**Background**
We make workholding and sell it through automation dealers. Their customers load machine tools by robot and ask for a parallel two-jaw pneumatic gripper with long travel and fingers fitted, for metal parts of mixed width in coolant mist and chips. Dealers also repair what they sell. We expect to sell 500 a year.

**Goals**
- Grip parts 45 to 80 mm wide, centred, with the grip line at least 55 mm below the gripper's body.
- Stroke 28 mm per jaw; 160 N per jaw at 6 bar, measured at the jaw; 190 mm/s.
- Hold 1.6 kg by friction on oily metal at 6 bar, while the robot accelerates at 10 m/s².
- Let a dealer change every seal with hand tools and a small press.
- Cost us no more than €450 to make, for a list price near €1,500.

**Constraints**
- Mass with fingers: 2.0 kg at most.
- Size: 260 mm along the stroke when open, 70 mm wide, 135 mm from adapter to fingertips.
- Sealed to IP67.
- Air from 2 to 8 bar must not stop or harm it; proof pressure 12 bar.
- Our adapter plates are fixed: two M6 screws 32 mm apart, each in a 10 mm centring seat 2 mm deep. Two O-ring air outlets lie 39 mm apart, 14.5 mm in front of the screw line. The back needs the same screw pattern, and the front two M7 hose ports 39 mm apart.
- Customers may add two 4 mm magnetic end switches, which we don't supply.
- We are a milling and turning shop. Tooling for this size may cost €2,000 in all, and one fitter does the assembly.

## Design

**What the grip asks of the jaws**

Holding 1.6 kg at 10 m/s² takes 1.6 × (9.8 + 10) = 31.7 N. With friction of 0.15 on two faces, each finger must press with 31.7 / (2 × 0.15) = 106 N, or the part slips. Gripper makers double that for safety, to 212 N. The rated 160 N at the jaw leaves room for guide losses, which matter because the fingers are long, but not for the doubling.

The worst load comes when one finger meets the work first. It then takes its own piston's force and the other piston's as well. At 8 bar each is 213 N, so the fingertip can see 426 N.

**Two pistons side by side**

One cylinder could drive both jaws through a gear. It would need a bore of about 30 mm, and half the grip force would always pass through small teeth. Two cylinders drive one jaw each, and the gear carries only their difference.

Placed end to end, two cylinders would add a second 76 mm body and take the open length from 235 to 311 mm, over the 260 allowed. Side by side, two 22 mm bores fit a housing 58 mm wide.

Each piston has an 8 mm through rod, so opening and closing forces are equal. The area is π/4 × (22² − 8²) = 330 mm². At 6 bar that gives 198 N, and 158 N after a fifth is lost to friction.

**Round guides, because of the coolant**

Flat slideways would be stiff, but their corners are hard to seal. Round rods take stock lip seals. Each jaw rides on its piston rod and on a 10 mm rack rod diagonally below it. All four rods run through the housing, and their tails enter clearance holes in the opposite jaw. With the jaws shut, 2 mm remains between a tail and the finger behind it.

The piston axis lies 96.5 mm above the grip line and the rack axis 71.5 mm. One finger taking everything at 8 bar gives 213 × (96.5 + 71.5) = 36 N m. Guide friction leaves an estimated 28 N m: 21 on the rack and 7.3 on the piston rod. Around its tapped hole the rack keeps about 91 mm³ of section modulus, so it sees 231 MPa; without the friction it would be about 290. The piston rod has 42 mm³ and sees 174 MPa. Both are stainless 420 bar with a yield of 600 MPa, induction hardened and ground.

**Keeping the jaws centred**

Both racks mesh with one pinion of module 0.6 and 32 teeth. It turns 28 / 9.6 rad, or 167 degrees, per stroke. An imbalance of 213 N on about 6 mm of tooth width gives roughly 160 MPa at the root, against a yield of about 750 MPa for tempered 42CrMo4. Fatigue, here and at the rods' teeth, threads and grooves, has still to be worked out. The two racks push the pinion the same way, so its 5 mm axle can carry 426 N. It is therefore held at both ends, in the brass cover and in the housing.

**Teeth that run into their own bushes**

The toothed length is 39.6 mm and moves 14 mm each way. To keep it out of the bushes, the housing would have to grow by about 23 mm. That would bring the open length to 258 mm and add about 0.12 kg of aluminium.

I let the teeth enter instead. A PTFE lining wouldn't survive them, so the rack bushes are solid phosphor bronze with a way broached on the tooth side. The teeth stop 0.7 mm short of the seals. The piston rods have no teeth and run in bought composite bushes.

**Fingers that reach back under the body**

The jaws travel outside the housing, so their outer faces are 141 mm apart when shut. Straight fingers could never hold a 45 mm part. These are cranked 30 degrees and reach 47 mm inward. The serrated inserts then open from 36.6 to 92.6 mm.

The fingers are 6061 plate, 40 by 19 mm. At the lower screw 426 N × 70.5 mm gives about 15 MPa, so they are heavier than strength asks. They are the first place to save mass.

**Cutting from bar and block**

A finished steel housing would weigh about 1.0 kg against 0.36 in aluminium. That would take the gripper past 2.2 kg, so the 2.0 kg limit decides it. An extruded profile could bring the bores and slots with it, but it needs its own die. At 500 a year and €2,000 of tooling, the housing is milled from sawn 7075.

The €450 aim settles three more choices:
- The honed, hard-anodised bores are the cylinders, without liners.
- Jaws, fingers, covers and rods are each one design used on both sides, because the gripper repeats after half a turn.
- Seals, circlips, screws and rod bushes are stock items.

The jaws are milled, the covers, pistons and plugs turned, and the bumpers die-cut from nitrile strip. The pinion is hobbed.

**Air without hoses**

Air enters through the two O-ring ports on top. Drillings of 2.5 and 3 mm and two galleries join each port to one chamber of each cylinder. Balls and sealed set screws shut their outer ends. The M7 ports are plugged until a customer needs them.

Every drilling enters its cylinder in a relief 22.8 mm across with 30 degree ramps, so the piston seal meets no sharp edge during assembly. At 190 mm/s both cylinders take 125 cm³/s, which is 26 m/s in a 2.5 mm drilling. Throttles at the robot's valve set the speed.

There is no wiring inside. Two slots along the front take the end switches, and two magnets in the front rack work them.

**Assembly, and the dealer's bench**

1. Press in the balls and rack bushes, and screw in the gallery plugs.
2. Slide in the pistons on their rods, then fit the covers and circlips.
3. Slide in the racks, and only then press their seals over the plain ends, so no tooth meets a lip.
4. Screw on the jaws, which hold the racks square.
5. Push both jaws against 8 mm gauge blocks. This puts the racks in phase, and the pinion goes in through the open underside.
6. Fit the pinion cover with its axle, then plugs, fingers and sleeves.

For resealing, any screws in the top ports come out first, because their ends reach the wall of the front bore and could nick a piston seal on its way past. The fingers come off next, because they cover the jaws' screws. The jaws then come off with two M5 screws each and the covers with one circlip each. An M3 thread pulls the pinion cover.

**Against the brief**

- Part width 45 to 80 mm: met, 36.6 to 92.6 mm.
- Centring: the racks and pinion link the jaws; accuracy under load to be tested.
- Grip line: met, 61.5 mm below the body against at least 55.
- Stroke: met, 45 mm between bumpers less a 17 mm piston is 28 mm.
- Force: to be tested. It is 158 N by calculation against 160, so there is no margin, but the 40 N of friction in that is a guess and 198 − 160 = 38 N would do. If the test shows more, the bores must go up to the next stock seal size, and the housing with them.
- Speed: to be tested.
- Payload at 6 bar: missed. 120 to 140 N is expected at each tip, depending on guide friction, against 106 needed and 212 with the safety factor. The inserts' pyramids are therefore cut to points 0.04 mm across, which mark the work more. Flats of 0.3 mm would press on it with only 60 / (25 × 0.3²) = 27 MPa, too little to bite into metal. A pull test must still show a friction of 0.15 × 212 / 120 = 0.27 on oily metal. Otherwise the piston area must grow by 212 / 120, to bores of about 28.4 mm, and their fit in the 70 mm width must be worked out.
- Air from 2 to 8 bar: strength is worked at 8. At 2 bar the grip falls to a third and won't hold 1.6 kg; smooth running there is to be tested.
- Proof at 12 bar: the outer cylinder wall sees 1.2 × 11.4 / 3.1 = 4.4 MPa; leakage to be tested.
- IP67: every opening has a seal, but the top ports' O-rings need the adapter over them. When the gripper is mounted by its back, those ports would blow off its air, so two M3 screws must come with each gripper; they aren't in the model yet. Their flat 7 mm heads press the O-rings as the adapter does, and at 4 mm long they stop short of the piston; to be tested.
- Mass: estimated at 1.57 kg. A sum over the pieces comes to 1.74, still under 2.0; to be weighed.
- Size: met, 235 mm open, 60.3 mm over the plugs and 121 mm high, against 260, 70 and 135. The centring sleeves stand 1.8 mm higher, inside the adapter.
- Adapter, back pattern and M7 ports: met. Both faces have M6 threads 32 mm apart in 10 mm seats 2 mm deep; the air outlets lie 39 mm apart and 14.5 mm forward, the M7 ports 39 mm apart.
- End switches: slots and magnets are provided; switching to be tested.
- Seal changes with hand tools and a press: the layout allows it; to be tried on the bench.
- Tooling and the €450: not costed; both sums are due before release. Bar stock, repeated pieces, unlined bores and stock seals serve them.
- Assembly by one fitter: to be timed.

Nothing inside holds the part if the air fails, so a pressure-holding valve must be packed with each gripper; the parts list still lacks it. It sits at the adapter, in the line that shuts the jaws, and its price counts toward the €450. It has a hand vent, because it keeps the jaws pressing after the air is shut off.

Two weak spots stay open. The slim rods give: at 8 bar a jaw's outer edge rises by about 0.5 mm, which is why the jaws lie 1 mm under the housing's top. If centring under load suffers, the rods must be thicker. And the racks' play depends on how far the bronze bushes close when pressed, so both bush diameters are held finely and gauged before pressing. If trial pressings don't leave 0.03 to 0.07 mm, the bushes' bore must change.

**Changes still to make**

The model that follows has 22 mm bores, not the larger ones that the force test or the pull test may ask for. Both tests hold up its release, as do the fatigue sums and the costing. The two M3 screws and the pressure-holding valve must still be added to the parts list.

design.py (build123d, millimetres) builds the pieces and their assembly, and ends with product, the parts list, where each made piece names the folder of its shop programs. Its other words: bodies: what moves as one, the first standing still; joins: how the copies of a body hold; joints: a tree, each at 0 in the pose drawn; flexible: thin and springy; stops: copies that meet at the end of a range; couples: gears, screws, belts and cables; order: each copy with the way it comes from, and how far; show: about six seconds of the product at work; stands: false if it is held, hung or bolted down; mounted: what a wall, door or bench holds; part_of: the larger machine; carries: the load of its use; yearly: how many are made in a year; spec: the ratings, loads, sizes and flows of such a product; drives: what moves each axis; tools: tool points with their payload; tolerances: datums, sizes and fits that matter, by piece.

FILE: design.py
"""Long-stroke pneumatic parallel gripper with sealed round guides and two cranked fingers.

Two through-rod pistons drive one jaw each; two rack rods and a pinion keep the jaws centred.
"""
import math

from build123d import *


# Threads: pitch, and for cap screws clearance hole, counterbore, head diameter and key (ISO 4762)
PITCH = {2.5: 0.45, 3: 0.5, 4: 0.7, 5: 0.8, 6: 1, 7: 1}
CLEARANCE = {4: 4.5, 5: 5.5}
COUNTERBORE = {4: 8, 5: 10}
HEAD = {4: 7, 5: 8.5}
KEY = {4: 3, 5: 4}
RUN_OUT = 2.5  # pitches of core hole under a blind thread
DRILL_POINT = 140
LEAD = 0.3  # lead-in chamfer
PLAY = 0.03  # running and locating fits, taken off the shaft

# Stroke
STROKE = 28  # each jaw
SHUT_GAP = 5.5  # housing to jaw when shut; it leaves 2 between the rod tails and the fingers
JAW_GAP = 8

# Housing; heights count from its underside
BODY_L, BODY_W, BODY_H = 76, 58, 50
BODY_Z = 71  # underside above the fingertips
EDGE = 1.5
END = BODY_L / 2
BORE_D, BORE_Y, BORE_Z = 22, 14.5, 35  # H7 when honed and hard anodised
BORE_LEAD = 0.4
RELIEF_D, RELIEF_W, RELIEF_ANGLE = 22.8, 4, 30  # every drilling enters a cylinder here, clear of a passing seal
MOUTH_D, MOUTH_DEPTH = 24, 5
MOUTH_EDGE, POCKET_EDGE = 1.8, 1.5  # bore left outside the circlips' grooves, DIN 472
MOUTH_GROOVE_D, MOUTH_GROOVE_W = 25.2, 1.3  # DIN 472 24 x 1.2
GUIDE_D, GUIDE_Y, GUIDE_Z = 13, 13.5, 10  # H7 for the rack bushes
GUIDE_PASS_D = 10.5  # between the bush seats
WIPER_D, WIPER_W, WIPER_SEAT = 14, 3, 3.5  # an open H8 seat, so that the seal goes in after the rack
POCKET_D, POCKET_DEPTH = 21, 14.3  # H9 when hard anodised
POCKET_GROOVE_D, POCKET_GROOVE_W = 22, 1.1  # DIN 472 21 x 1
RING_LEAD_L, RING_LEAD_ANGLE = 0.8, 20  # ISO 3601-2 slope for the pinion cover's O-ring, which is squeezed 0.2
AXLE_D, AXLE_L, AXLE_HOLE = 5, 14, 4.7  # ISO 8734 pin, in an H7 hole that is kept free of the coat
SLOT_W, SLOT_DEPTH = 4.2, 7.5  # sensor slots
SLOT_WIDE_W, SLOT_WIDE_L, SLOT_R = 5.2, 27, 2
SLOT_EDGE = 0.2  # edge break along their mouths
SLOTS = ((7.3, 1), (13.3, -1))  # height, and the end at which it is wide
MOUNT_M, MOUNT_X, MOUNT_DEPTH = 6, 16, 11  # top and back
BACK_MOUNT_Z = 20
MOUNT_SLEEVE_D, SLEEVE_SEAT = 10, 2

# Air ways
PORT_M, PORT_X, PORT_Z = 7, 19.5, 21.5
PORT_DEPTH, PORT_CORE = 7, 8.6
AIR_D, CROSS_D = 2.5, 3
DIRECT_M, DIRECT_SEAT_D, DIRECT_SEAT = 3, 6, 1.2  # hose-free ports
DIRECT_RING = (3, 1.5)  # O-rings are bore and cord
OPEN_GALLERY, SHUT_GALLERY = (0, 28), (4.5, PORT_Z)  # y and height
SHUT_RISER_TOP = 32  # breaks into the rear cylinder
GALLERY_M, GALLERY_THREAD, GALLERY_PLUG_L = 4, 6.5, 5
BALL_D, BALL_SEAT_D, BALL_SEAT, BALL_SUNK = 3, 2.95, 3, 2

# Base jaw
JAW_T, JAW_W, JAW_H = 27, 57, 49  # clear of any adapter: 1 under the housing's top, 0.5 inside its back
# The walls of the seats carry the finger moment: 21 N m on a rack presses them with 70 MPa and leaves 3 N m for its
# end face, which lifts at 8; 7.3 N m on a piston rod presses with 45 MPa and leaves 1.4 N m of 5.7.
ROD_SEAT = 18
TENON_SLOT_L, TENON_SLOT_R = 9, 2.1  # at the bottom of the rack's seat
SHOULDER_RELIEF = 0.3  # under the rack's shoulder, so that only the end of its tenon bears
ROD_PASS = 1  # room round the other jaw's rods, on the diameter
ROD_SCREW_L, ROD_SCREW_SEAT = 25, 21.5
FLAG_M, FLAG_XS, FLAG_Z, FLAG_DEPTH = 2.5, (3.2, 11.2), 5.7, 5  # for a sensor flag
FINGER_M, FINGER_SCREW_L, FINGER_THREAD = 4, 25, 12
SCREW_Y, SCREW_Z = 15, 16  # half diagonals of the screw diamond
FINGER_SLEEVE_D = 6

# Finger; x counts from its mounting face
FINGER_T, FINGER_W, FINGER_H = 19, 40, 117.5
FINGER_REACH, KNEE_Z, CRANK, FINGER_R = 47, 54, 30, 20
FINGER_EDGE = 0.4
HEAD_SEAT = 4.2
CHANNEL_DEPTH = 2.8

# Grip insert
INSERT_W, INSERT_T, INSERT_R, INSERT_Y = 10, 8, 0.8, 13
INSERT_PLAY = 0.1
SERRATION_PITCH, SERRATION_DEPTH = 2, 0.98  # leaves points 0.04 across, which bite through oil
INSERT_THREAD, INSERT_CORE, INSERT_ENGAGED = 5, 6.1, 4.1

# Piston; z counts from its middle
PISTON_D, PISTON_LAND, PISTON_HALF, PISTON_BOSS_D = 21.6, 3, 8.5, 20  # its rod keeps it off the bore
PISTON_HUB, PISTON_RECESS_D = 6, 16  # each recess takes a circlip and the collar of a cover
HUB_LEAD = 0.1  # the circlips need a nearly square edge; the rod's nose leads in
PISTON_GROOVE_D, PISTON_GROOVE_W = 16, 2.5
CORE_GROOVE_D, CORE_GROOVE_W = 10.4, 2
CORE_RING = (8, 1.5)
LIP = 0.15  # by which each sliding seal stands into its rod or bore before it is fitted

# Rods
ROD_D, RACK_D, ROD_M = 8, 10, 5
ROD_NECK_D, ROD_NECK, ROD_THREAD = 5.3, 14, 23  # the thread lies deep, so the screw stretches over 17.5
TAIL_PROUD = 2.5  # beyond the housing when wide open
NOSE_L, NOSE = 1, 0.4  # lead-in for the seals
TAIL_KEY, TAIL_SOCKET, TAIL_PILOT = 4, 4, 5.5  # holds a rod while its screw is tightened
ROD_GROOVE_D, ROD_GROOVE_W = 7.6, 0.9  # DIN 471 8 x 0.8
TENON_D, TENON_AF, TENON_L = 8.6, 7, 3  # two flats clock the rack in its jaw within 0.4 degrees
# Two magnets in the back of the front rack, one north and one south outward, give 7 to 8 mT in both sensor slots
MAGNET_D, MAGNET_T, MAGNET_PITCH = 5, 2, 7
MAGNET_SEAT_D, MAGNET_Y = 5.2, 2.25  # floor from the rack's axis; the magnets lie inside its round

# Rack bush; its bore is relieved over 116 degrees and the teeth take 102, so it bears on unbroken ground steel only
RACK_BUSH_L, RACK_BUSH_PRESS = 12, 0.04
RACK_BUSH_CLOSURE = 0.03  # bored so much over, 10 E6 as ISO 4379; pressed in, it leaves the rack 0.03 to 0.07
TOOTH_WAY_D, TOOTH_WAY_OFFSET = 9.2, 0.9

# Rack and pinion
MODULE, TEETH, PRESSURE_ANGLE, BACKLASH = 0.6, 32, 20, 0.03
RACK_GAPS, RACK_FLAT_L = 21, 39.6
PINION_W, PINION_BORE, PINION_LEAD = 7, 5.05, 0.8
PINION_RECESS_D, PINION_RECESS, PINION_RECESS_R = 10, 1.3, 0.6
SHIM_BORE, SHIM_D, SHIM_T = 8, 14, 0.5  # DIN 988; one lies over the pinion and one on each side of the wave washer
SHIM_SEAT_D, SHIM_SEAT = 14.2, 0.3
WAVE_BORE, WAVE_T, WAVE_H = 8.2, 0.15, 0.6  # 1.08 high when free; it presses with 25 N and drags 3 N at the racks

# Cylinder cover; z counts outward from the face that carries the bumper
COVER_BODY, COVER_L, COVER_FLANGE_D = 8.5, 10.4, 23.8
SPIGOT_D, SPIGOT_L, COLLAR_D = 12, 3, 13.6  # the bumper is stretched over the collar and lies captive behind it
COVER_GROOVE_D, COVER_GROOVE_W, COVER_GROOVE_Z = 19.6, 2, 3
COVER_RING = (19, 1.5)
COVER_BORE = 10  # H7 for an ISO 3547 bush
GLAND_D, GLAND_BORE, SEAL_GROOVE_D = 14.4, 8.5, 12
WIPER_LIP, WIPER_GROOVE_W = 1, 2.5
ROD_BUSH_L = 12
BUMPER_D, BUMPER_T = 21, 2  # 90 Shore A; it gives about 0.3 of the 0.7 between collar and circlip
NOTCHES, NOTCH_W, NOTCH_ROOT, NOTCH_R = 4, 3, 7.5, 0.5  # they let the air under a piston that rests on the bumper

# Pinion cover; z counts inward from its outer face
CAP_T, CAP_M = 3, 3
CAP_BOSS_D, CAP_BOSS_H, CAP_FLOOR, CAP_SEAT_D = 7.9, 5.5, 1.5, 4.97
CAP_GROOVE_D, CAP_GROOVE_W, CAP_GROOVE_Z = 19.4, 1.3, 0.8
CAP_RING = (19, 1)

# Port plug
PLUG_AF, PLUG_D, PLUG_HEAD, PLUG_TURN = 11, 11.8, 1.8, -14
PLUG_KEY, PLUG_SOCKET, PLUG_PILOT, PLUG_MOUTH = 3, 3, 4, 4.2
PLUG_L, PLUG_RELIEF_D, PLUG_RELIEF_W = 6, 5.6, 1.5  # short as a fitting's stud, for the cylinder lies behind it
PLUG_RING_T = 0.5

# Circlips: thickness, width at the back, height of the lugs, gap; and where their gaps point, in degrees
MOUTH_CLIP, POCKET_CLIP, ROD_CLIP = (1.2, 2.6, 4.4, 5.2), (1, 2.4, 4.2, 5), (0.8, 1.5, 3.2, 1.8)
MOUTH_CLIP_TURN, POCKET_CLIP_TURN = -45, 105

# Sizes that follow
OPENED = JAW_GAP - SHUT_GAP
PISTON_X = OPENED - STROKE / 2  # the right jaw's piston, and the middle of its rack
JAW_X = END + JAW_GAP
FINGER_X = JAW_X + JAW_T
COVER_X = END - MOUTH_DEPTH - COVER_BODY
GLAND_Z = END - COVER_X  # flush with the housing
SEAL_GROOVE_Z = GLAND_Z - WIPER_LIP - WIPER_GROOVE_W
ROD_END = JAW_X + ROD_SEAT - PISTON_X  # both from the piston's middle
TAIL_END = END + TAIL_PROUD + STROKE / 2
ROD_GROOVE_Z = PISTON_HUB + ROD_CLIP[0] / 2  # its middle
MAGNET_ZS = (-MAGNET_PITCH / 2, MAGNET_PITCH / 2)
GUIDE_DEPTH = WIPER_SEAT + RACK_BUSH_L
RACK_BUSH_D, RACK_BUSH_BORE = GUIDE_D + RACK_BUSH_PRESS, RACK_D + RACK_BUSH_CLOSURE  # both before it is pressed in
RELIEF_RAMP = (RELIEF_D - BORE_D) / 2 / math.tan(math.radians(RELIEF_ANGLE))
RING_LEAD_D = POCKET_D + 2 * RING_LEAD_L * math.tan(math.radians(RING_LEAD_ANGLE))
RING_LEAD_ZS = (0, POCKET_EDGE + POCKET_GROOVE_W)
RACK_SEAT = ROD_SEAT - TENON_L + SHOULDER_RELIEF
TOOTH_PITCH = math.pi * MODULE
PITCH_R = MODULE * TEETH / 2
PINION_D = MODULE * (TEETH + 2)
RACK_LINE = GUIDE_Y - PITCH_R  # pitch line from the rack's axis
CAP_Z = POCKET_EDGE + POCKET_CLIP[0]  # the wave washer holds cover and circlip outward
WAVE_Z = CAP_Z + CAP_T + SHIM_T
PINION_Z = WAVE_Z + WAVE_H + SHIM_T
SHIM_ZS = (WAVE_Z - SHIM_T, PINION_Z - SHIM_T, PINION_Z + PINION_W)
SLEEVE_L = 2 * SLEEVE_SEAT - 0.2
TIP_Z = FINGER_T / 2
CHANNEL_X = CHANNEL_DEPTH - FINGER_REACH
INSERT_SCREW_X = CHANNEL_X - INSERT_ENGAGED + FINGER_SCREW_L
SLEEVED_SCREWS = [(side * SCREW_Y, BODY_H / 2) for side in (-1, 1)]
FINGER_SCREWS = SLEEVED_SCREWS + [(0, BODY_H / 2 + side * SCREW_Z) for side in (-1, 1)]
JAW_RODS = ((-BORE_Y, BORE_Z, ROD_D, ROD_SEAT), (GUIDE_Y, GUIDE_Z, RACK_D, RACK_SEAT))  # round seats, on a diagonal

X, Y, Z = Vector(1, 0, 0), Vector(0, 1, 0), Vector(0, 0, 1)
FOOT = (Align.CENTER, Align.CENTER, Align.MIN)

# Drillings that a ball shuts: mouth, direction, depth
OPEN_RISER = ((-PORT_X, OPEN_GALLERY[0], 0), Z, OPEN_GALLERY[1])
SHUT_RISER = ((-PORT_X, SHUT_GALLERY[0], 0), Z, SHUT_RISER_TOP)
BACK_FEED = ((PORT_X, BODY_W / 2, OPEN_GALLERY[1]), -Y, BODY_W / 2 - OPEN_GALLERY[0])
BALL_DRILLINGS = (OPEN_RISER, SHUT_RISER, BACK_FEED)


# Features; each works on the part that is being built

def point_length(d):
    return d / 2 / math.tan(math.radians(DRILL_POINT / 2))


def hole(at, way, d, depth, start=0, lead=0, pointed=False):
    """A round hole from start to depth, with a lead-in, and a flat floor or a drill's point."""
    mouth = Plane(at, z_dir=way)
    with Locations(mouth.offset(start)):
        Cylinder(d / 2, depth - start, align=FOOT, mode=Mode.SUBTRACT)
        if lead:
            Cone(d / 2 + lead, d / 2, lead, align=FOOT, mode=Mode.SUBTRACT)
    if pointed:
        with Locations(mouth.offset(depth)):
            Cone(d / 2, 0, point_length(d), align=FOOT, mode=Mode.SUBTRACT)


def tapped_hole(at, way, m, depth, core=None, lead=LEAD):
    hole(at, way, m - PITCH[m], core or depth + RUN_OUT * PITCH[m], pointed=True)
    hole(at, way, m, depth, lead=lead)


def disc(d, z0, z1):
    with Locations((0, 0, z0)):
        Cylinder(d / 2, z1 - z0, align=FOOT)


def groove(inner_d, outer_d, z, width):
    with BuildSketch(Plane.XZ) as section:
        with Locations((inner_d / 2, z)):
            Rectangle((outer_d - inner_d) / 2, width, align=Align.MIN)
    revolve(section.sketch, Axis.Z, mode=Mode.SUBTRACT)


def rims(part, d, *heights):
    """The round edges of diameter d at these heights."""
    return [e for e in part.edges().filter_by(GeomType.CIRCLE)
            if abs(2 * e.radius - d) < 0.001 and any(abs(e.arc_center.Z - z) < 0.001 for z in heights)]


def chamfered_block(centre, length, width, height):
    """A block whose twelve chamfers meet in mitres, as a chamfer mill leaves them."""
    views = ((X, Y, width, height, length, Mode.ADD), (Y, Z, height, length, width, Mode.INTERSECT),
             (Z, X, length, width, height, Mode.INTERSECT))
    for normal, across, a, b, through, mode in views:
        with BuildSketch(Plane(centre, x_dir=across, z_dir=normal)) as outline:
            Rectangle(a, b)
            chamfer(outline.vertices(), EDGE)
        extrude(outline.sketch, through / 2, both=True, mode=mode)


def ground_rod(d, z0, z1):
    r = (d - PLAY) / 2
    with BuildSketch(Plane.XZ) as section:
        Polygon((0, z0), (r - NOSE, z0), (r, z0 + NOSE_L), (r, z1 - NOSE_L), (r - NOSE, z1), (0, z1), align=None)
    revolve(section.sketch, Axis.Z)


def hexagon_socket(z, key, depth):
    with BuildSketch(Plane.XY.offset(z)) as hexagon:
        RegularPolygon(key / 2, 6, major_radius=False)
    extrude(hexagon.sketch, -depth, mode=Mode.SUBTRACT)


def rod_ends():
    """The sunk thread in a rod's jaw end and the socket in its tail."""
    tapped_hole((0, 0, ROD_END), -Z, ROD_M, ROD_THREAD, lead=0)
    hole((0, 0, ROD_END), -Z, ROD_NECK_D, ROD_NECK, pointed=True)
    hole((0, 0, -TAIL_END), Z, TAIL_KEY, TAIL_PILOT, lead=NOSE, pointed=True)
    hexagon_socket(TAIL_SOCKET - TAIL_END, TAIL_KEY, TAIL_SOCKET)


# Made pieces

def make_housing():
    front, back = -BODY_W / 2, BODY_W / 2
    with BuildPart() as housing:
        chamfered_block((0, 0, BODY_H / 2), BODY_L, BODY_W, BODY_H)

        # Cylinders and rack guides, with circlip grooves, port reliefs and seal seats at both ends
        for side in (-1, 1):
            for end in (-1, 1):
                mouth, inward = (end * END, side * BORE_Y, BORE_Z), -end * X
                hole(mouth, inward, MOUTH_D, MOUTH_DEPTH, lead=LEAD)
                hole(mouth, inward, BORE_D, END, start=MOUTH_DEPTH, lead=BORE_LEAD)
                hole(mouth, inward, MOUTH_GROOVE_D, MOUTH_EDGE + MOUTH_GROOVE_W, start=MOUTH_EDGE)
                with BuildSketch(Plane.XY.offset(BORE_Z)):
                    with Locations((end * PORT_X, side * BORE_Y + BORE_D / 2)):
                        Trapezoid(RELIEF_W + 2 * RELIEF_RAMP, (RELIEF_D - BORE_D) / 2, RELIEF_ANGLE, align=(Align.CENTER, Align.MIN))
                revolve(axis=Axis(mouth, X), mode=Mode.SUBTRACT)
                mouth = (end * END, side * GUIDE_Y, GUIDE_Z)
                hole(mouth, inward, GUIDE_PASS_D, END)
                hole(mouth, inward, GUIDE_D, GUIDE_DEPTH, start=WIPER_SEAT, lead=LEAD)
                hole(mouth, inward, WIPER_D, WIPER_SEAT, lead=LEAD)

        # Pinion pocket; the cover's O-ring is led in at the mouth, and again behind the circlip's groove
        hole((0, 0, 0), Z, POCKET_D, POCKET_DEPTH)
        hole((0, 0, 0), Z, POCKET_GROOVE_D, POCKET_EDGE + POCKET_GROOVE_W, start=POCKET_EDGE)
        with Locations(*[(0, 0, z) for z in RING_LEAD_ZS]):
            Cone(RING_LEAD_D / 2, POCKET_D / 2, RING_LEAD_L, align=FOOT, mode=Mode.SUBTRACT)
        hole((0, 0, POCKET_DEPTH), Z, SHIM_SEAT_D, SHIM_SEAT)
        hole((0, 0, POCKET_DEPTH), Z, AXLE_D, AXLE_HOLE, start=SHIM_SEAT, lead=LEAD, pointed=True)

        # Sensor slots
        for z, end in SLOTS:
            with BuildSketch(Plane.XZ.offset(-front)):
                with Locations((0, z)):
                    Rectangle(BODY_L, SLOT_W)
                with Locations((end * END, z)):
                    RectangleRounded(2 * SLOT_WIDE_L, SLOT_WIDE_W, SLOT_R)
            extrude(amount=-SLOT_DEPTH, mode=Mode.SUBTRACT)
            lips = housing.edges().group_by(Axis.Y)[0].filter_by_position(Axis.Z, z - SLOT_WIDE_W / 2 - SLOT_EDGE,
                                                                          z + SLOT_WIDE_W / 2 + SLOT_EDGE)
            chamfer(lips.filter_by(Axis.Z, reverse=True), SLOT_EDGE)

        # Two mounting faces with centring seats
        for x in (-MOUNT_X, MOUNT_X):
            for at, way in (((x, 0, BODY_H), -Z), ((x, back, BACK_MOUNT_Z), -Y)):
                tapped_hole(at, way, MOUNT_M, MOUNT_DEPTH, lead=0)
                hole(at, way, MOUNT_SLEEVE_D, SLEEVE_SEAT, lead=LEAD)

        # Air: the left ports open the jaws, the right ports shut them
        for x, (y, z) in ((-PORT_X, OPEN_GALLERY), (PORT_X, SHUT_GALLERY)):
            side_port, top_port = (x, front, PORT_Z), (x, -BORE_Y, BODY_H)
            tapped_hole(side_port, Y, PORT_M, PORT_DEPTH, PORT_CORE)
            hole(side_port, Y, CROSS_D, y - front, pointed=True)
            hole(top_port, -Z, AIR_D, BODY_H - PORT_Z, pointed=True)
            hole(top_port, -Z, DIRECT_M, BODY_H - BORE_Z)
            hole(top_port, -Z, DIRECT_SEAT_D, DIRECT_SEAT)
            hole((-END, y, z), X, GALLERY_M - PITCH[GALLERY_M], BODY_L)
            for end in (-1, 1):
                hole((end * END, y, z), -end * X, GALLERY_M, GALLERY_THREAD, lead=LEAD)
        for at, way, depth in BALL_DRILLINGS:
            hole(at, way, AIR_D, depth, pointed=True)
            hole(at, way, BALL_SEAT_D, BALL_SEAT, lead=LEAD)
    return housing.part


def make_base_jaw():
    with BuildPart() as jaw:
        chamfered_block((JAW_T / 2, 0, JAW_H / 2), JAW_T, JAW_W, JAW_H)
        for y, z, d, depth in JAW_RODS:
            hole((0, y, z), X, d, depth, lead=LEAD)
            hole((0, y, z), X, CLEARANCE[ROD_M], JAW_T)
            hole((JAW_T, y, z), -X, COUNTERBORE[ROD_M], JAW_T - ROD_SCREW_SEAT, lead=LEAD)
            hole((0, -y, z), X, d + ROD_PASS, JAW_T, lead=LEAD)  # the other jaw's rod runs into this
        with BuildSketch(Plane.YZ.offset(ROD_SEAT)):
            with Locations((GUIDE_Y, GUIDE_Z)):
                RectangleRounded(TENON_SLOT_L, TENON_AF, TENON_SLOT_R)
        extrude(amount=RACK_SEAT - ROD_SEAT, mode=Mode.SUBTRACT)
        for y, z in FINGER_SCREWS:
            tapped_hole((JAW_T, y, z), -X, FINGER_M, FINGER_THREAD)
        for y, z in SLEEVED_SCREWS:
            hole((JAW_T, y, z), -X, FINGER_SLEEVE_D, SLEEVE_SEAT, lead=LEAD)
        for x in FLAG_XS:
            tapped_hole((x, -JAW_W / 2, FLAG_Z), Y, FLAG_M, FLAG_DEPTH, lead=0)
    return jaw.part


def finger_outline():
    """Corners (x, z, radius) of the finger's side, from the top of the mounting face down to the tip and back."""
    slope = math.tan(math.radians(CRANK))
    inner_knee = KNEE_Z + FINGER_T * math.tan(math.radians(CRANK / 2))
    return [(0, FINGER_H, 0), (0, inner_knee, FINGER_R), ((FINGER_T - inner_knee) * slope, FINGER_T, FINGER_R),
            (-FINGER_REACH, FINGER_T, 0), (-FINGER_REACH, 0, 0), (FINGER_T - KNEE_Z * slope, 0, 0),
            (FINGER_T, KNEE_Z, 0), (FINGER_T, FINGER_H, 0)]


def make_finger():
    with BuildPart() as finger:
        with BuildSketch(Plane.XZ) as side:
            Polygon(*[(x, z) for x, z, _ in finger_outline()], align=None)
            for x, z, radius in finger_outline():
                if radius:
                    fillet(side.vertices().sort_by_distance((x, z))[0], radius)
        extrude(amount=FINGER_W / 2, both=True)
        chamfer(finger.faces().filter_by(Axis.Y).edges(), FINGER_EDGE)
        with Locations((-FINGER_REACH, 0, TIP_Z)):
            Box(2 * CHANNEL_DEPTH, FINGER_W, INSERT_W, mode=Mode.SUBTRACT)
        for y in (-INSERT_Y, INSERT_Y):
            hole((CHANNEL_X, y, TIP_Z), X, CLEARANCE[FINGER_M], FINGER_SCREW_L)
            hole((INSERT_SCREW_X, y, TIP_Z), X, COUNTERBORE[FINGER_M], FINGER_REACH)
        for y, z in FINGER_SCREWS:
            hole((FINGER_T, y, BODY_Z + z), -X, CLEARANCE[FINGER_M], FINGER_T)
            hole((FINGER_T, y, BODY_Z + z), -X, COUNTERBORE[FINGER_M], HEAD_SEAT)
        for y, z in SLEEVED_SCREWS:
            hole((0, y, BODY_Z + z), X, FINGER_SLEEVE_D, SLEEVE_SEAT, lead=LEAD)
    return finger.part


def serration_lines():
    return [k * SERRATION_PITCH - INSERT_W / 2 for k in range(INSERT_W // SERRATION_PITCH + 1)]


def make_grip_insert():
    with BuildPart() as insert:
        with BuildSketch():
            RectangleRounded(INSERT_W - INSERT_PLAY, INSERT_W - INSERT_PLAY, INSERT_R)
        extrude(amount=INSERT_T)
        for plane in (Plane.XZ, Plane.YZ):  # crossed 90 degree vees leave pyramids
            with BuildSketch(plane):
                with Locations(*[(line, INSERT_T) for line in serration_lines()]):
                    RegularPolygon(SERRATION_DEPTH, 4)
            extrude(amount=INSERT_W, both=True, mode=Mode.SUBTRACT)
        hole((0, 0, 0), Z, FINGER_M - PITCH[FINGER_M], INSERT_CORE)
        hole((0, 0, 0), Z, FINGER_M, INSERT_THREAD)
    return insert.part


def make_rack_rod():
    """Along z, the jaw's end up; the teeth look toward -y."""
    flank = math.tan(math.radians(PRESSURE_ANGLE))
    half_gap = TOOTH_PITCH / 4 + BACKLASH / 2
    root, tip = half_gap - 1.25 * MODULE * flank, half_gap + MODULE * flank
    with BuildPart() as rack:
        ground_rod(RACK_D, -TAIL_END, ROD_END - TENON_L)
        disc(TENON_D, ROD_END - TENON_L, ROD_END)
        chamfer(rims(rack, TENON_D, ROD_END), LEAD)
        with Locations(*[(side * (TENON_AF - PLAY + RACK_D) / 2, 0, ROD_END - TENON_L) for side in (-1, 1)]):
            Box(RACK_D, RACK_D, TENON_L, align=FOOT, mode=Mode.SUBTRACT)
        with Locations((0, -RACK_LINE - MODULE - RACK_D / 2, 0)):
            Box(RACK_D, RACK_D, RACK_FLAT_L, mode=Mode.SUBTRACT)
        with BuildSketch(Plane.YZ):
            with Locations((-RACK_LINE, 0)), GridLocations(0, TOOTH_PITCH, 1, RACK_GAPS):
                Polygon((1.25 * MODULE, -root), (1.25 * MODULE, root), (-MODULE, tip), (-MODULE, -tip), align=None)
        extrude(amount=RACK_D, both=True, mode=Mode.SUBTRACT)
        for z in MAGNET_ZS:
            hole((0, MAGNET_Y, z), Y, MAGNET_SEAT_D, RACK_D / 2)
        rod_ends()
    return rack.part


def make_rack_bush():
    """The way for the teeth looks toward -y; the press mandrel keys into it."""
    with BuildPart() as bush:
        disc(RACK_BUSH_D, 0, RACK_BUSH_L)
        hole((0, 0, 0), Z, RACK_BUSH_BORE, RACK_BUSH_L)
        chamfer(bush.edges().filter_by(GeomType.CIRCLE), LEAD)
        hole((0, -TOOTH_WAY_OFFSET, 0), Z, TOOTH_WAY_D, RACK_BUSH_L)
    return bush.part


def make_piston_rod():
    """One piece through both bushes; z counts from the piston's middle, the jaw's end up."""
    with BuildPart() as rod:
        ground_rod(ROD_D, -TAIL_END, ROD_END)
        for z in (-ROD_GROOVE_Z, ROD_GROOVE_Z):
            groove(ROD_GROOVE_D, ROD_D, z - ROD_GROOVE_W / 2, ROD_GROOVE_W)
        rod_ends()
    return rod.part


def make_piston():
    with BuildPart() as piston:
        disc(PISTON_D, -PISTON_LAND, PISTON_LAND)
        disc(PISTON_BOSS_D, -PISTON_HALF, PISTON_HALF)
        chamfer(rims(piston, PISTON_D, -PISTON_LAND, PISTON_LAND) + rims(piston, PISTON_BOSS_D, -PISTON_HALF, PISTON_HALF), LEAD)
        groove(PISTON_GROOVE_D, BORE_D, -PISTON_GROOVE_W / 2, PISTON_GROOVE_W)
        for end in (-1, 1):
            face, inward = (0, 0, end * PISTON_HALF), -end * Z
            hole(face, inward, PISTON_RECESS_D, PISTON_HALF - PISTON_HUB)
            hole(face, inward, ROD_D, PISTON_HALF, start=PISTON_HALF - PISTON_HUB, lead=HUB_LEAD)
        groove(0, CORE_GROOVE_D, -CORE_GROOVE_W / 2, CORE_GROOVE_W)
    return piston.part


def make_cylinder_cover():
    with BuildPart() as cover:
        disc(COLLAR_D, -SPIGOT_L, -BUMPER_T)
        disc(SPIGOT_D, -BUMPER_T, 0)
        disc(BORE_D - PLAY, 0, COVER_BODY)
        disc(COVER_FLANGE_D, COVER_BODY, COVER_L)
        disc(GLAND_D, COVER_L, GLAND_Z)
        chamfer(rims(cover, COLLAR_D, -SPIGOT_L) + rims(cover, BORE_D - PLAY, 0) + rims(cover, GLAND_D, GLAND_Z), LEAD)
        groove(COVER_GROOVE_D, BORE_D, COVER_GROOVE_Z, COVER_GROOVE_W)
        hole((0, 0, -SPIGOT_L), Z, COVER_BORE, ROD_BUSH_L, lead=LEAD)
        hole((0, 0, GLAND_Z), -Z, GLAND_BORE, GLAND_Z)
        hole((0, 0, GLAND_Z), -Z, COVER_BORE, WIPER_LIP, lead=LEAD)
        groove(0, SEAL_GROOVE_D, SEAL_GROOVE_Z, WIPER_GROOVE_W)
    return cover.part


def make_bumper():
    with BuildPart() as bumper:
        with BuildSketch():
            Circle(BUMPER_D / 2)
            Circle(SPIGOT_D / 2, mode=Mode.SUBTRACT)
            with PolarLocations(BUMPER_D / 2, NOTCHES):
                RectangleRounded(BUMPER_D - 2 * NOTCH_ROOT, NOTCH_W, NOTCH_R, mode=Mode.SUBTRACT)
        extrude(amount=BUMPER_T)
    return bumper.part


def tooth_flank(side):
    """Points on one involute of the tooth that lies on +x, from root to tip."""
    pressure = math.radians(PRESSURE_ANGLE)
    base, root = PITCH_R * math.cos(pressure), PITCH_R - 1.25 * MODULE
    half = (TOOTH_PITCH / 2 - BACKLASH) / (2 * PITCH_R) + math.tan(pressure) - pressure
    points = []
    for r in (root, *(base + (PINION_D / 2 - base) * k / 4 for k in range(5))):
        roll = math.acos(min(base / r, 1))
        angle = side * (half - math.tan(roll) + roll)
        points.append((r * math.cos(angle), r * math.sin(angle)))
    return points


def make_pinion():
    lower, upper = tooth_flank(-1), tooth_flank(1)
    with BuildSketch() as tooth:
        with BuildLine():
            Polyline(upper[1], upper[0], (PITCH_R / 2, 0), lower[0], lower[1])
            Spline(lower[1:])
            ThreePointArc(lower[-1], (PINION_D / 2, 0), upper[-1])
            Spline(upper[:0:-1])
        make_face()
    with BuildPart() as pinion:
        with BuildSketch():
            Circle(PITCH_R - 1.25 * MODULE)
            with PolarLocations(0, TEETH):
                add(tooth.sketch)
        extrude(amount=PINION_W)
        with BuildSketch(Plane.XZ):  # the tooth ends that slide into mesh are chamfered
            with Locations(((PINION_D + PINION_LEAD) / 2, PINION_W + PINION_LEAD / 2)):
                RegularPolygon(2 * PINION_LEAD, 4)
        revolve(axis=Axis.Z, mode=Mode.SUBTRACT)
        hole((0, 0, 0), Z, PINION_RECESS_D, PINION_RECESS)
        fillet(rims(pinion, PINION_RECESS_D, PINION_RECESS), PINION_RECESS_R)
        hole((0, 0, 0), Z, PINION_BORE, PINION_W, start=PINION_RECESS, lead=LEAD)
    return pinion.part


def make_pinion_cover():
    with BuildPart() as cap:
        disc(POCKET_D - PLAY, 0, CAP_T)
        disc(CAP_BOSS_D, CAP_T, CAP_BOSS_H)
        chamfer(rims(cap, POCKET_D - PLAY, CAP_T), LEAD)
        groove(CAP_GROOVE_D, POCKET_D, CAP_GROOVE_Z, CAP_GROOVE_W)
        hole((0, 0, 0), Z, CAP_M, CAP_BOSS_H)  # thread for pulling the cover out; the pressed axle shuts it
        hole((0, 0, CAP_BOSS_H), -Z, CAP_SEAT_D, CAP_BOSS_H - CAP_FLOOR, lead=LEAD)
    return cap.part


def make_port_plug():
    with BuildPart() as plug:
        disc(PLUG_D, 0, PLUG_HEAD)
        chamfer(rims(plug, PLUG_D, PLUG_HEAD), LEAD)
        with BuildSketch():
            RegularPolygon(PLUG_AF / 2, 6, major_radius=False)
        extrude(amount=PLUG_HEAD, mode=Mode.INTERSECT)
        disc(PORT_M, -PLUG_L, 0)
        chamfer(rims(plug, PORT_M, -PLUG_L), (PORT_M - PLUG_RELIEF_D) / 2)
        groove(PLUG_RELIEF_D, PLUG_D, -PLUG_RELIEF_W, PLUG_RELIEF_W)
        hole((0, 0, PLUG_HEAD), -Z, PLUG_KEY, PLUG_PILOT, lead=(PLUG_MOUTH - PLUG_KEY) / 2, pointed=True)
        hexagon_socket(PLUG_HEAD, PLUG_KEY, PLUG_SOCKET)
    return plug.part


def make_sleeve(d, m):
    with BuildPart() as sleeve:
        disc(d, 0, SLEEVE_L)
        chamfer(rims(sleeve, d, 0, SLEEVE_L), LEAD)
        hole((0, 0, 0), Z, sleeve_bore(m), SLEEVE_L)
    return sleeve.part


def sleeve_bore(m):
    return m + 0.3


def make_finger_sleeve():
    return make_sleeve(FINGER_SLEEVE_D - PLAY, FINGER_M)


def make_mounting_sleeve():
    return make_sleeve(MOUNT_SLEEVE_D - PLAY, MOUNT_M)


# Bought pieces

def make_ring(bore, d, thickness):
    with BuildPart() as ring:
        disc(d, 0, thickness)
        hole((0, 0, 0), Z, bore, thickness)
    return ring.part


def make_cap_screw(m, length):
    with BuildPart() as screw:
        disc(HEAD[m], 0, m)
        disc(m, -length, 0)
        chamfer(rims(screw, HEAD[m], m) + rims(screw, m, -length), m / 10)
        hexagon_socket(m, KEY[m], 0.55 * m)
    return screw.part


def make_set_screw(m, length):
    with BuildPart() as screw:
        disc(m, -length, 0)
        chamfer(rims(screw, m, -length), 0.12 * m)
        hexagon_socket(0, m / 2, m / 2)
    return screw.part


def make_o_ring(bore, cord):
    with BuildPart() as ring:
        Torus((bore + cord) / 2, cord / 2)
    return ring.part


def make_seal(d, section):
    """Drawn unsqueezed; the section's corners (r, z) count from diameter d."""
    with BuildPart() as seal:
        with BuildSketch(Plane.XZ):
            Polygon(*[(d / 2 + r, z) for r, z in section], align=None)
        revolve(axis=Axis.Z)
    return seal.part


def make_rod_seal():
    """A U-cup that opens toward -z, with a wiper lip on its heel."""
    return make_seal(ROD_D, ((-LIP, 0.5), (0.4, 0.2), (1, 1.3), (1.6, 0.2), (2 + LIP, 0.5), (1.9, WIPER_GROOVE_W),
                             (0.9, WIPER_GROOVE_W), (0.8, 3.2), (0.3, 4), (-0.1, 3.9), (0.2, 2.8), (0.1, 1.8)))


def make_rack_seal():
    """A rubber-covered steel ring that is pressed in, with a grease lip toward -z and a wiper lip toward +z."""
    rim = (WIPER_D - RACK_D) / 2 + 0.1
    return make_seal(RACK_D, ((-LIP, 0.7), (0.3, 0.4), (0.9, 1.6), (1.2, 0), (rim - LEAD, 0), (rim, 0.5), (rim, WIPER_W),
                              (0.8, WIPER_W), (0.3, 4), (-0.1, 3.9), (0.2, 2.8), (0.2, 1.8)))


def make_piston_seal():
    """Two narrow beads with a Z-shaped spring between them; it seals both ways."""
    height = (BORE_D - PISTON_GROOVE_D) / 2
    half = ((0.4, -1.1), (-LIP, -0.2), (-LIP, 0.2), (0.4, 1.1), (0.7, 1.1), (0.9, -0.2), (1.5, 1.1))
    return make_seal(PISTON_GROOVE_D, (*half, *[(height - r, -z) for r, z in half]))


def make_wave_washer():
    """Three waves, at its working height."""
    rise, turns = (WAVE_H - WAVE_T) / 2, [math.radians(a) for a in range(0, 360, 10)]
    edges = [Edge.make_spline([(r * math.cos(a), r * math.sin(a), rise + rise * math.cos(3 * a)) for a in turns], periodic=True)
             for r in (WAVE_BORE / 2, SHIM_D / 2)]
    with BuildPart() as washer:
        extrude(Face.make_surface_from_curves(*edges), WAVE_T, dir=Z)
    return washer.part


def make_bush(bore, d, length):
    # Sold oversize with a butt joint; drawn closed at its fitted size
    with BuildPart() as bush:
        disc(d, 0, length)
        chamfer(rims(bush, d, 0, length), LEAD)
        hole((0, 0, 0), Z, bore, length)
        chamfer(rims(bush, bore, 0, length), 0.2)
    return bush.part


def make_circlip(groove_d, thickness, back, lug, gap, eye=2):
    """DIN 472, sprung into its groove, the gap toward -y."""
    outer = groove_d / 2
    reach, across = outer - lug + eye, gap / 2 + eye
    turn = math.asin(across / reach)
    with BuildPart() as ring:
        with BuildSketch() as flat:
            Circle(outer + back)
            with Locations((0, -0.2 * back)):
                Circle(outer - 0.8 * back, mode=Mode.SUBTRACT)
            with Locations(Rot(0, 0, math.degrees(turn)) * Pos(-gap / 4, -outer)):
                Rectangle(2 * eye + gap / 2, 2 * lug)
            mirror(about=Plane.YZ)
            Circle(outer, mode=Mode.INTERSECT)
            Rectangle(gap, groove_d, align=(Align.CENTER, Align.MAX), mode=Mode.SUBTRACT)
            fillet(flat.vertices(), 0.2 * back)
            with Locations(*[(side * across, -reach * math.cos(turn)) for side in (-1, 1)]):
                Circle(eye / 2, mode=Mode.SUBTRACT)
        extrude(amount=thickness)
    return ring.part


def make_shaft_circlip(groove_d, thickness, back, lug, gap, eye=1.2):
    """DIN 471, sprung into its groove, the gap toward -y."""
    inner, across = groove_d / 2, gap / 2 + eye
    with BuildPart() as ring:
        with BuildSketch() as flat:
            with Locations((0, 0.2 * back)):
                Circle(inner + 0.8 * back)
            with Locations(*[(side * across, -0.6 * inner) for side in (-1, 1)]):
                Rectangle(2 * eye, inner + lug, align=(Align.CENTER, Align.MAX))
            Circle(inner + lug, mode=Mode.INTERSECT)
            Circle(inner, mode=Mode.SUBTRACT)
            Rectangle(gap, groove_d, align=(Align.CENTER, Align.MAX), mode=Mode.SUBTRACT)
            fillet(flat.vertices(), 0.15 * back)
            with Locations(*[(side * across, -math.sqrt((inner + lug - eye) ** 2 - across**2)) for side in (-1, 1)]):
                Circle(eye / 2, mode=Mode.SUBTRACT)
        extrude(amount=thickness)
    return ring.part


def make_axle():
    with BuildPart() as pin:
        disc(AXLE_D, 0, AXLE_L)
        chamfer(rims(pin, AXLE_D, 0, AXLE_L), LEAD)
    return pin.part


def make_magnet():
    with BuildPart() as magnet:
        disc(MAGNET_D, 0, MAGNET_T)
        chamfer(rims(magnet, MAGNET_D, 0, MAGNET_T), 0.15)
    return magnet.part


def make_ball():
    with BuildPart() as ball:
        Sphere(BALL_D / 2)
    return ball.part


def along_x(x, y, z):
    """A place whose z axis points along +x; the height counts from the housing's underside."""
    return Pos(x, y, BODY_Z + z) * Rot(0, 90, 0)


def both(*places):
    """These places on the right, then the same on the left: the gripper repeats after half a turn."""
    return [Rot(0, 0, turn) * place for turn in (0, 180) for place in places]

if __name__ == "__main__":
    body = Pos(0, 0, BODY_Z)
    pistons = both(along_x(PISTON_X, -BORE_Y, BORE_Z))
    covers = both(*[along_x(COVER_X, y, BORE_Z) for y in (-BORE_Y, BORE_Y)])
    guides = both(along_x(END, -GUIDE_Y, GUIDE_Z) * Rot(0, 0, 180), along_x(END, GUIDE_Y, GUIDE_Z))
    racks = both(along_x(PISTON_X, GUIDE_Y, GUIDE_Z))
    cap = body * Pos(0, 0, CAP_Z)
    ports = [body * Pos(x, -BODY_W / 2, PORT_Z) * Rot(90, 0, 0) for x in (-PORT_X, PORT_X)]
    top_ports = [body * Pos(x, -BORE_Y, BODY_H - DIRECT_SEAT + DIRECT_RING[1] / 2) for x in (-PORT_X, PORT_X)]
    galleries = [body * Pos(end * (END - LEAD), y, z) * Rot(0, end * 90, 0)
                 for end in (1, -1) for y, z in (OPEN_GALLERY, SHUT_GALLERY)]
    tips = both(*[Pos(FINGER_X, y, TIP_Z) for y in (-INSERT_Y, INSERT_Y)])
    finger_sleeves = both(*[along_x(FINGER_X - SLEEVE_SEAT, y, z) for y, z in SLEEVED_SCREWS])
    finger_screws = both(*[along_x(FINGER_X + FINGER_T - HEAD_SEAT, y, z) for y, z in FINGER_SCREWS])
    rod_screws = both(along_x(JAW_X + ROD_SCREW_SEAT, -BORE_Y, BORE_Z))
    rack_screws = both(along_x(JAW_X + ROD_SCREW_SEAT, GUIDE_Y, GUIDE_Z))

    jaw, finger, insert, rack = make_base_jaw(), make_finger(), make_grip_insert(), make_rack_rod()
    piston, piston_rod, piston_clip = make_piston(), make_piston_rod(), make_shaft_circlip(ROD_GROOVE_D, *ROD_CLIP)
    cover, bumper, plug = make_cylinder_cover(), make_bumper(), make_port_plug()
    rod_bush, rack_bush = make_bush(ROD_D, COVER_BORE, ROD_BUSH_L), make_rack_bush()
    cover_clip, cap_clip = make_circlip(MOUTH_GROOVE_D, *MOUTH_CLIP), make_circlip(POCKET_GROOVE_D, *POCKET_CLIP)
    rod_screw, long_screw = make_cap_screw(ROD_M, ROD_SCREW_L), make_cap_screw(FINGER_M, FINGER_SCREW_L)

    assembly = Compound(children=[
        body * make_housing(),  # Housing-1
        *[body * Pos(Vector(at) + way * BALL_SUNK) * make_ball() for at, way, _ in BALL_DRILLINGS],  # Sealing ball
        *[p * make_set_screw(GALLERY_M, GALLERY_PLUG_L) for p in galleries],  # Gallery plug
        *[p * make_ring(PORT_M, PLUG_D, PLUG_RING_T) for p in ports],  # Plug sealing ring
        *[p * Pos(0, 0, PLUG_RING_T) * Rot(0, 0, PLUG_TURN) * plug for p in ports],  # Port plug
        *[p * make_o_ring(*DIRECT_RING) for p in top_ports],  # Port O-ring
        *[body * Pos(x, 0, BODY_H - SLEEVE_SEAT) * make_mounting_sleeve() for x in (-MOUNT_X, MOUNT_X)],  # Mounting sleeve
        *[p * Pos(0, 0, -GUIDE_DEPTH) * rack_bush for p in guides],  # Rack bush
        *[p * Pos(0, 0, -WIPER_SEAT) * make_rack_seal() for p in guides],  # Rack seal
        *[p * cover for p in covers],  # Cylinder cover
        *[p * Pos(0, 0, -SPIGOT_L) * rod_bush for p in covers],  # Rod bush
        *[p * Pos(0, 0, SEAL_GROOVE_Z) * make_rod_seal() for p in covers],  # Rod seal
        *[p * Pos(0, 0, COVER_GROOVE_Z + COVER_GROOVE_W / 2) * make_o_ring(*COVER_RING) for p in covers],  # Cover O-ring
        *[p * Pos(0, 0, -BUMPER_T) * bumper for p in covers],  # Bumper
        *[p * Pos(0, 0, COVER_L) * Rot(0, 0, MOUTH_CLIP_TURN) * cover_clip for p in covers],  # Cover circlip
        *[p * piston for p in pistons],  # Piston
        *[p * make_piston_seal() for p in pistons],  # Piston seal
        *[p * make_o_ring(*CORE_RING) for p in pistons],  # Piston O-ring
        *[p * piston_rod for p in pistons],  # Piston rod
        *[p * Rot(0, turn, 0) * Pos(0, 0, PISTON_HUB) * piston_clip for p in pistons for turn in (0, 180)],  # Piston circlip
        *[p * rack for p in racks],  # Rack rod
        *[racks[1] * Pos(0, MAGNET_Y, z) * Rot(-90, 0, 0) * make_magnet() for z in MAGNET_ZS],  # Rack magnet
        body * Pos(0, 0, PINION_Z) * Rot(0, 0, -math.degrees(PISTON_X / PITCH_R)) * make_pinion(),  # Pinion-1
        cap * make_pinion_cover(),  # Pinion cover-1
        cap * Pos(0, 0, CAP_GROOVE_Z + CAP_GROOVE_W / 2) * make_o_ring(*CAP_RING),  # Pinion cover O-ring-1
        cap * Pos(0, 0, CAP_FLOOR) * make_axle(),  # Pinion axle-1
        body * Pos(0, 0, WAVE_Z) * make_wave_washer(),  # Wave washer-1
        *[body * Pos(0, 0, z) * make_ring(SHIM_BORE, SHIM_D, SHIM_T) for z in SHIM_ZS],  # Shim
        cap * Pos(0, 0, -POCKET_CLIP[0]) * Rot(0, 0, POCKET_CLIP_TURN) * cap_clip,  # Pinion circlip-1
        *[p * jaw for p in both(body * Pos(JAW_X, 0, 0))],  # Base jaw
        *[p * rod_screw for p in rod_screws],  # Rod screw
        *[p * rod_screw for p in rack_screws],  # Rack screw
        *[p * make_finger_sleeve() for p in finger_sleeves],  # Finger sleeve
        *[p * finger for p in both(Pos(FINGER_X, 0, 0))],  # Finger
        *[p * long_screw for p in finger_screws],  # Finger screw
        *[p * Pos(CHANNEL_X, 0, 0) * Rot(0, -90, 0) * insert for p in tips],  # Grip insert
        *[p * Pos(INSERT_SCREW_X, 0, 0) * Rot(0, 90, 0) * long_screw for p in tips],  # Insert screw
    ])


def copies(name, count, side=1):
    """Names of count copies: the first lot for side 1 (right), the next for side 2 (left)."""
    return [f"{name}-{(side - 1) * count + k}" for k in range(1, count + 1)]


def put(names, way, travel):
    return {"put": [names] if isinstance(names, str) else names, "from": list(way), "travel": travel}


def female(m, at, way, depth):
    return {"male": False, "d": m, "pitch": PITCH[m], "from": list(at), "to": list(Vector(at) + way * depth)}


def o_ring(bore, cord):
    return {"bought": f"ORING {bore}x{cord}", "material": "rubber NBR", "finish": "black rubber"}


def jaw_body(side):
    single = ("Base jaw", "Finger", "Rack rod", "Piston rod", "Piston", "Piston seal", "Piston O-ring", "Rod screw", "Rack screw")
    pairs = ("Piston circlip", "Finger sleeve", "Grip insert", "Insert screw")
    counts = dict.fromkeys(single, 1) | dict.fromkeys(pairs, 2) | {"Finger screw": 4}
    return [copy for name, count in counts.items() for copy in copies(name, count, side)]


def piston_steps(side, out):
    jaw_clip, tail_clip = copies("Piston circlip", 2, side)
    return [{"group": f"piston {side}", "steps": [
        {"put": [f"Piston-{side}"]},
        put(f"Piston O-ring-{side}", -out, 15),
        put(f"Piston seal-{side}", out, 15),
        put(f"Piston rod-{side}", out, 70),
        put(jaw_clip, out, 75),
        put(tail_clip, -out, 55)]},
        put(f"@piston {side}", out, 140)]


def cover_steps(k, out):
    return [{"group": f"cover {k}", "steps": [
        {"put": [f"Cylinder cover-{k}"]},
        put(f"Rod bush-{k}", -out, 15),
        put(f"Rod seal-{k}", out, 10),
        put(f"Cover O-ring-{k}", -out, 10),
        put(f"Bumper-{k}", -out, 10)]},
        put(f"@cover {k}", out, 55),
        put(f"Cover circlip-{k}", out, 40)]


def finger_steps(side, out):
    return [{"group": f"finger {side}", "steps": [
        {"put": [f"Finger-{side}"]},
        put(copies("Grip insert", 2, side), -out, 10),
        put(copies("Insert screw", 2, side), out, 60)]},
        put(copies("Finger sleeve", 2, side), out, 10),
        put(f"@finger {side}", out, 60),
        put(copies("Finger screw", 4, side), out, 35)]


SIDES = ((1, X), (2, -X))
TRAVEL = [-OPENED, STROKE - OPENED]
MM_PER_DEGREE = math.radians(PITCH_R)
# At the base jaw: 330 mm2, less a fifth for friction. At the tips of these long fingers the guides leave about 140 N.
JAW_FORCE, JAW_PEAK, JAW_SPEED = 160, 213, 190  # N at 6 and at 8 bar; mm/s, set by the exhaust throttles
PAYLOAD_KG = 1.6
BUSH = {"material": "mild steel strip with sintered bronze and PTFE lining", "finish": "tin-plated steel"}
CLIP = {"material": "spring steel", "finish": "blackened spring steel", "flexible": True}
LIP_SEAL = {"material": "rubber NBR", "finish": "black rubber"}
OLIVE = "#a89d84 hard anodised aluminium"

# Supply: air at 6 bar (2 to 8) from the robot's 5/2 valve, through the two hose-free ports in the top face.
# The left port feeds the front left and rear right chambers (open), the right port the other two (shut).
# There is no hose, wire or board; magnetic end switches for the two slots are accessories and are not fitted.
# Bores, rods and seals get seal grease; rack bushes, teeth, axle and shims get high-pressure grease.
# Tightening: M4 2 N m, rod screws 4 N m, rack screws 6 N m, port plugs 2 N m.
product = {
    "name": "Long-stroke pneumatic parallel gripper",
    "yearly": 500,
    "pieces": {
        "Housing": {"folder": "housing", "material": "aluminium 7075-T6", "finish": OLIVE,
                    "threads": [female(PORT_M, (x, -BODY_W / 2, PORT_Z), Y, PORT_DEPTH) for x in (-PORT_X, PORT_X)]},
        "Base jaw": {"folder": "base_jaw", "material": "aluminium 7075-T6", "finish": OLIVE},
        "Finger": {"folder": "finger", "material": "aluminium 6061-T6", "finish": "#ececf2 anodised aluminium"},
        "Grip insert": {"folder": "grip_insert", "material": "tool steel O1", "finish": "nickel"},
        # Both rods are induction hardened, on bar that is sold tempered to a yield of 600 MPa (1.4021 QT800)
        "Rack rod": {"folder": "rack_rod", "material": "stainless steel 420", "finish": "stainless steel"},
        "Piston rod": {"folder": "piston_rod", "material": "stainless steel 420", "finish": "stainless steel"},
        "Rack bush": {"folder": "rack_bush", "material": "phosphor bronze", "finish": "bronze"},
        "Piston": {"folder": "piston", "material": "aluminium 7075-T6", "finish": "aluminium"},
        "Cylinder cover": {"folder": "cylinder_cover", "material": "aluminium 6061-T6", "finish": "#303030 anodised aluminium"},
        "Bumper": {"folder": "bumper", "material": "rubber NBR", "finish": "black rubber"},
        "Pinion": {"folder": "pinion", "material": "alloy steel 42CrMo4", "finish": "steel"},
        "Pinion cover": {"folder": "pinion_cover", "material": "brass C360", "finish": "brass"},
        "Port plug": {"folder": "port_plug", "material": "brass C360", "finish": "nickel",
                      "threads": [{"male": True, "d": PORT_M, "pitch": PITCH[PORT_M],
                                   "from": [0, 0, -PLUG_RELIEF_W], "to": [0, 0, -PLUG_L]}]},
        "Finger sleeve": {"folder": "finger_sleeve", "material": "stainless steel 303", "finish": "stainless steel"},
        "Mounting sleeve": {"folder": "mounting_sleeve", "material": "stainless steel 303", "finish": "stainless steel"},
        "Rod bush": {"bought": "wrapped composite bush 8 x 10 x 12", "grams": 2.54, **BUSH},
        "Rack seal": {"bought": "press-in double-lip wiper seal 10 x 14 x 3, NBR on a steel ring", "grams": 0.5, **LIP_SEAL},
        "Rod seal": {"bought": "pneumatic rod lip seal with wiper 8 x 12 x 2.5, NBR", "grams": 0.2, **LIP_SEAL},
        "Piston seal": {"bought": "pneumatic piston seal, Z profile, 22 x 16 x 2.2, NBR", "grams": 0.3, **LIP_SEAL},
        "Piston O-ring": o_ring(*CORE_RING),
        "Cover O-ring": o_ring(*COVER_RING),
        "Pinion cover O-ring": o_ring(*CAP_RING),
        "Port O-ring": o_ring(*DIRECT_RING),
        "Plug sealing ring": {"bought": "flat sealing ring 7 x 11.8 x 0.5, polyamide", "material": "PA6",
                              "finish": "dark grey plastic", "grams": 0.04},
        "Cover circlip": {"bought": "bore circlip DIN 472 24 x 1.2, groove 25.2 x 1.3", "grams": 1.4, **CLIP},
        "Pinion circlip": {"bought": "bore circlip DIN 472 21 x 1, groove 22 x 1.1", "grams": 0.9, **CLIP, "finish": "zinc steel"},
        "Piston circlip": {"bought": "shaft circlip DIN 471 8 x 0.8, groove 7.6 x 0.9", "grams": 0.235, **CLIP},
        "Rack magnet": {"bought": f"MAGNET {MAGNET_D}x{MAGNET_T}"},
        "Pinion axle": {"bought": "hardened dowel pin 5 m6 x 14, steel, ISO 8734", "material": "bearing steel 100Cr6",
                        "finish": "steel", "grams": 2.1},
        "Shim": {"bought": "shim ring 8 x 14 x 0.5, steel, DIN 988", "material": "spring steel", "finish": "steel", "grams": 0.4},
        "Wave washer": {"bought": "wave spring washer 8 x 14 x 0.15, for 8 mm shaft, 25 N", "material": "spring steel",
                        "finish": "bright steel", "grams": 0.119, "flexible": True},
        "Sealing ball": {"bought": f"BALL {BALL_D}", "finish": "stainless steel"},
        "Gallery plug": {"bought": f"ISO4026 M{GALLERY_M}x{GALLERY_PLUG_L}", "finish": "stainless steel"},
        "Rod screw": {"bought": f"ISO4762 M{ROD_M}x{ROD_SCREW_L}"},
        "Rack screw": {"bought": f"ISO4762 M{ROD_M}x{ROD_SCREW_L}"},
        "Finger screw": {"bought": f"ISO4762 M{FINGER_M}x{FINGER_SCREW_L}", "finish": "stainless steel"},
        "Insert screw": {"bought": f"ISO4762 M{FINGER_M}x{FINGER_SCREW_L}", "finish": "stainless steel"},
    },
    "tolerances": {  # the press sets how far the bore closes, so both diameters are fine turned and gauged before pressing
        "Rack bush": {"features": [{"at": [0, RACK_BUSH_D / 2, RACK_BUSH_L / 2], "size": "h6", "ra": 0.8},
                                   {"at": [0, RACK_BUSH_BORE / 2, RACK_BUSH_L / 2], "size": [-0.005, 0.004], "ra": 0.8}]},
    },
    "bodies": {"housing": ["Housing-1"], "right jaw": jaw_body(1), "left jaw": jaw_body(2) + copies("Rack magnet", 2),
               "pinion": ["Pinion-1"]},
    "joins": [
        *[[copy, "Housing-1", "press"] for copy in copies("Sealing ball", 3) + copies("Rack bush", 4) + copies("Rack seal", 4)],
        *[[f"Rod bush-{k}", f"Cylinder cover-{k}", "press"] for k in range(1, 5)],
        *[[copy, "Rack rod-2", "glue"] for copy in copies("Rack magnet", 2)],
        *[[copy, f"Piston rod-{side}", "snap"] for side in (1, 2) for copy in copies("Piston circlip", 2, side)],
        # The gallery plugs are set in thread sealant, and all screws in threadlocker;
        # Sleeves and O-rings lie greased in their seats until the robot's adapter shuts them in
        *[[copy, "Housing-1", "rests"] for copy in copies("Mounting sleeve", 2) + copies("Port O-ring", 2)],
        *[[copy, "Housing-1", "snap"] for copy in copies("Cover circlip", 4) + ["Pinion circlip-1"]],
        ["Pinion axle-1", "Pinion cover-1", "press"],
    ],
    "joints": [
        {"name": "grip", "type": "slide", "on": "housing", "moves": "right jaw",
         "at": [0, -BORE_Y, BODY_Z + BORE_Z], "axis": [1, 0, 0], "range": TRAVEL},
        {"name": "left grip", "type": "slide", "on": "housing", "moves": "left jaw",
         "at": [0, BORE_Y, BODY_Z + BORE_Z], "axis": [-1, 0, 0], "range": TRAVEL},
        {"name": "pinion", "type": "hinge", "on": "housing", "moves": "pinion", "at": [0, 0, BODY_Z + GUIDE_Z], "axis": [0, 0, -1]},
    ],
    "couples": [
        {"follows": "pinion", "drive": "grip", "ratio": 1 / MM_PER_DEGREE, "between": ["Pinion-1", "Rack rod-1"]},
        {"follows": "left grip", "drive": "pinion", "ratio": MM_PER_DEGREE, "between": ["Rack rod-2", "Pinion-1"]},
    ],
    "stops": [
        {"joint": "grip", "at": TRAVEL[0], "between": ["Piston-1", "Bumper-4"]},
        {"joint": "grip", "at": TRAVEL[1], "between": ["Piston-1", "Bumper-1"]},
        {"joint": "left grip", "at": TRAVEL[0], "between": ["Piston-2", "Bumper-2"]},
        {"joint": "left grip", "at": TRAVEL[1], "between": ["Piston-2", "Bumper-3"]},
    ],
    "drives": [  # one valve feeds both cylinders, so these two are one controlled axis
        {"joint": joint, "by": ["Housing-1", f"Piston-{side}"], "rated": JAW_FORCE, "peak": JAW_PEAK, "speed": JAW_SPEED}
        for side, joint in ((1, "grip"), (2, "left grip"))
    ],
    "tools": [{"on": "Housing-1", "at": [0, 0, TIP_Z], "payload_kg": PAYLOAD_KG}],
    "carries": [{"on": copies("Grip insert", 4), "newtons": 10 * PAYLOAD_KG}],
    "order": [
        {"put": ["Housing-1"]},
        put(copies("Sealing ball", 2), -Z, 10),
        put("Sealing ball-3", Y, 10),
        *[put(copies(name, 2, side), out, 25) for name in ("Gallery plug", "Rack bush") for side, out in SIDES],
        *[step for side, out in SIDES for step in piston_steps(side, out)],
        *[step for side, out in SIDES for k in (2 * side - 1, 2 * side) for step in cover_steps(k, out)],
        put("Rack rod-1", X, 140),
        {"group": "front rack", "steps": [{"put": ["Rack rod-2"]}, put(copies("Rack magnet", 2), -Y, 10)]},
        put("@front rack", -X, 140),
        # The seals go on over the racks' plain ends and never meet a tooth
        *[put(copies("Rack seal", 2, side), out, 40) for side, out in SIDES],
        *[put(f"{name}-{side}", out, 35) for side, out in SIDES for name in ("Base jaw", "Rod screw", "Rack screw")],
        # Timing: the jaws now hold the racks square, and each is pushed against a gauge block of JAW_GAP on the housing.
        # That puts both racks in phase, and the pinion goes into the open pocket on a mandrel that pilots in the axle hole.
        # The gripper lies on its top face for this; grease keeps the shims and the wave washer on the cover's boss.
        put("Shim-3", -Z, 20),
        put("Pinion-1", -Z, 20),
        {"group": "axle set", "steps": [
            {"put": ["Pinion cover-1"]},
            *[put(copy, Z, 20) for copy in ("Pinion axle-1", "Pinion cover O-ring-1", "Shim-1", "Wave washer-1", "Shim-2")]]},
        put("@axle set", -Z, 25),
        put("Pinion circlip-1", -Z, 10),
        put(copies("Plug sealing ring", 2), -Y, 10),
        put(copies("Port plug", 2), -Y, 15),
        *[step for side, out in SIDES for step in finger_steps(side, out)],
        put(copies("Mounting sleeve", 2) + copies("Port O-ring", 2), Z, 10),
    ],
    "show": [
        {"move": {"grip": TRAVEL[1]}, "seconds": 1.3},
        {"move": {"grip": TRAVEL[0]}, "seconds": 1.5},
        {"move": {"grip": TRAVEL[0]}, "seconds": 0.8},
        {"move": {"grip": TRAVEL[1]}, "seconds": 1.2},
        {"move": {"grip": 0}, "seconds": 1.2},
    ],
    "stands": False,
    "mounted": ["Housing-1"],
    "part_of": "industrial robot",
    "spec": {
        "grams": 1570,  # estimates: 950 for the gripper in this size and stroke, and 310 for each finger
        "ip": 67,
        "work": [{"drive": "grip", "by": "fluid", "out": "left grip", "travel": STROKE, "newtons": JAW_FORCE,
                  "rated": round(0.6 * math.pi / 4 * (BORE_D**2 - ROD_D**2))}],
        "loads": [
            *[{"on": copy, "newtons": JAW_PEAK / 2, "way": list(out)} for side, out in SIDES for copy in copies("Grip insert", 2, side)],
            {"in": "Housing-1", "bar": 12},
        ],
        "flows": [{"of": "air", "bar": 6, "bore": 2, "in": [x, -BORE_Y, BODY_Z + BODY_H - 2],
                   "out": [-x, BORE_Y, BODY_Z + BORE_Z + BORE_D / 3]} for x in (-PORT_X, PORT_X)],
    },
}
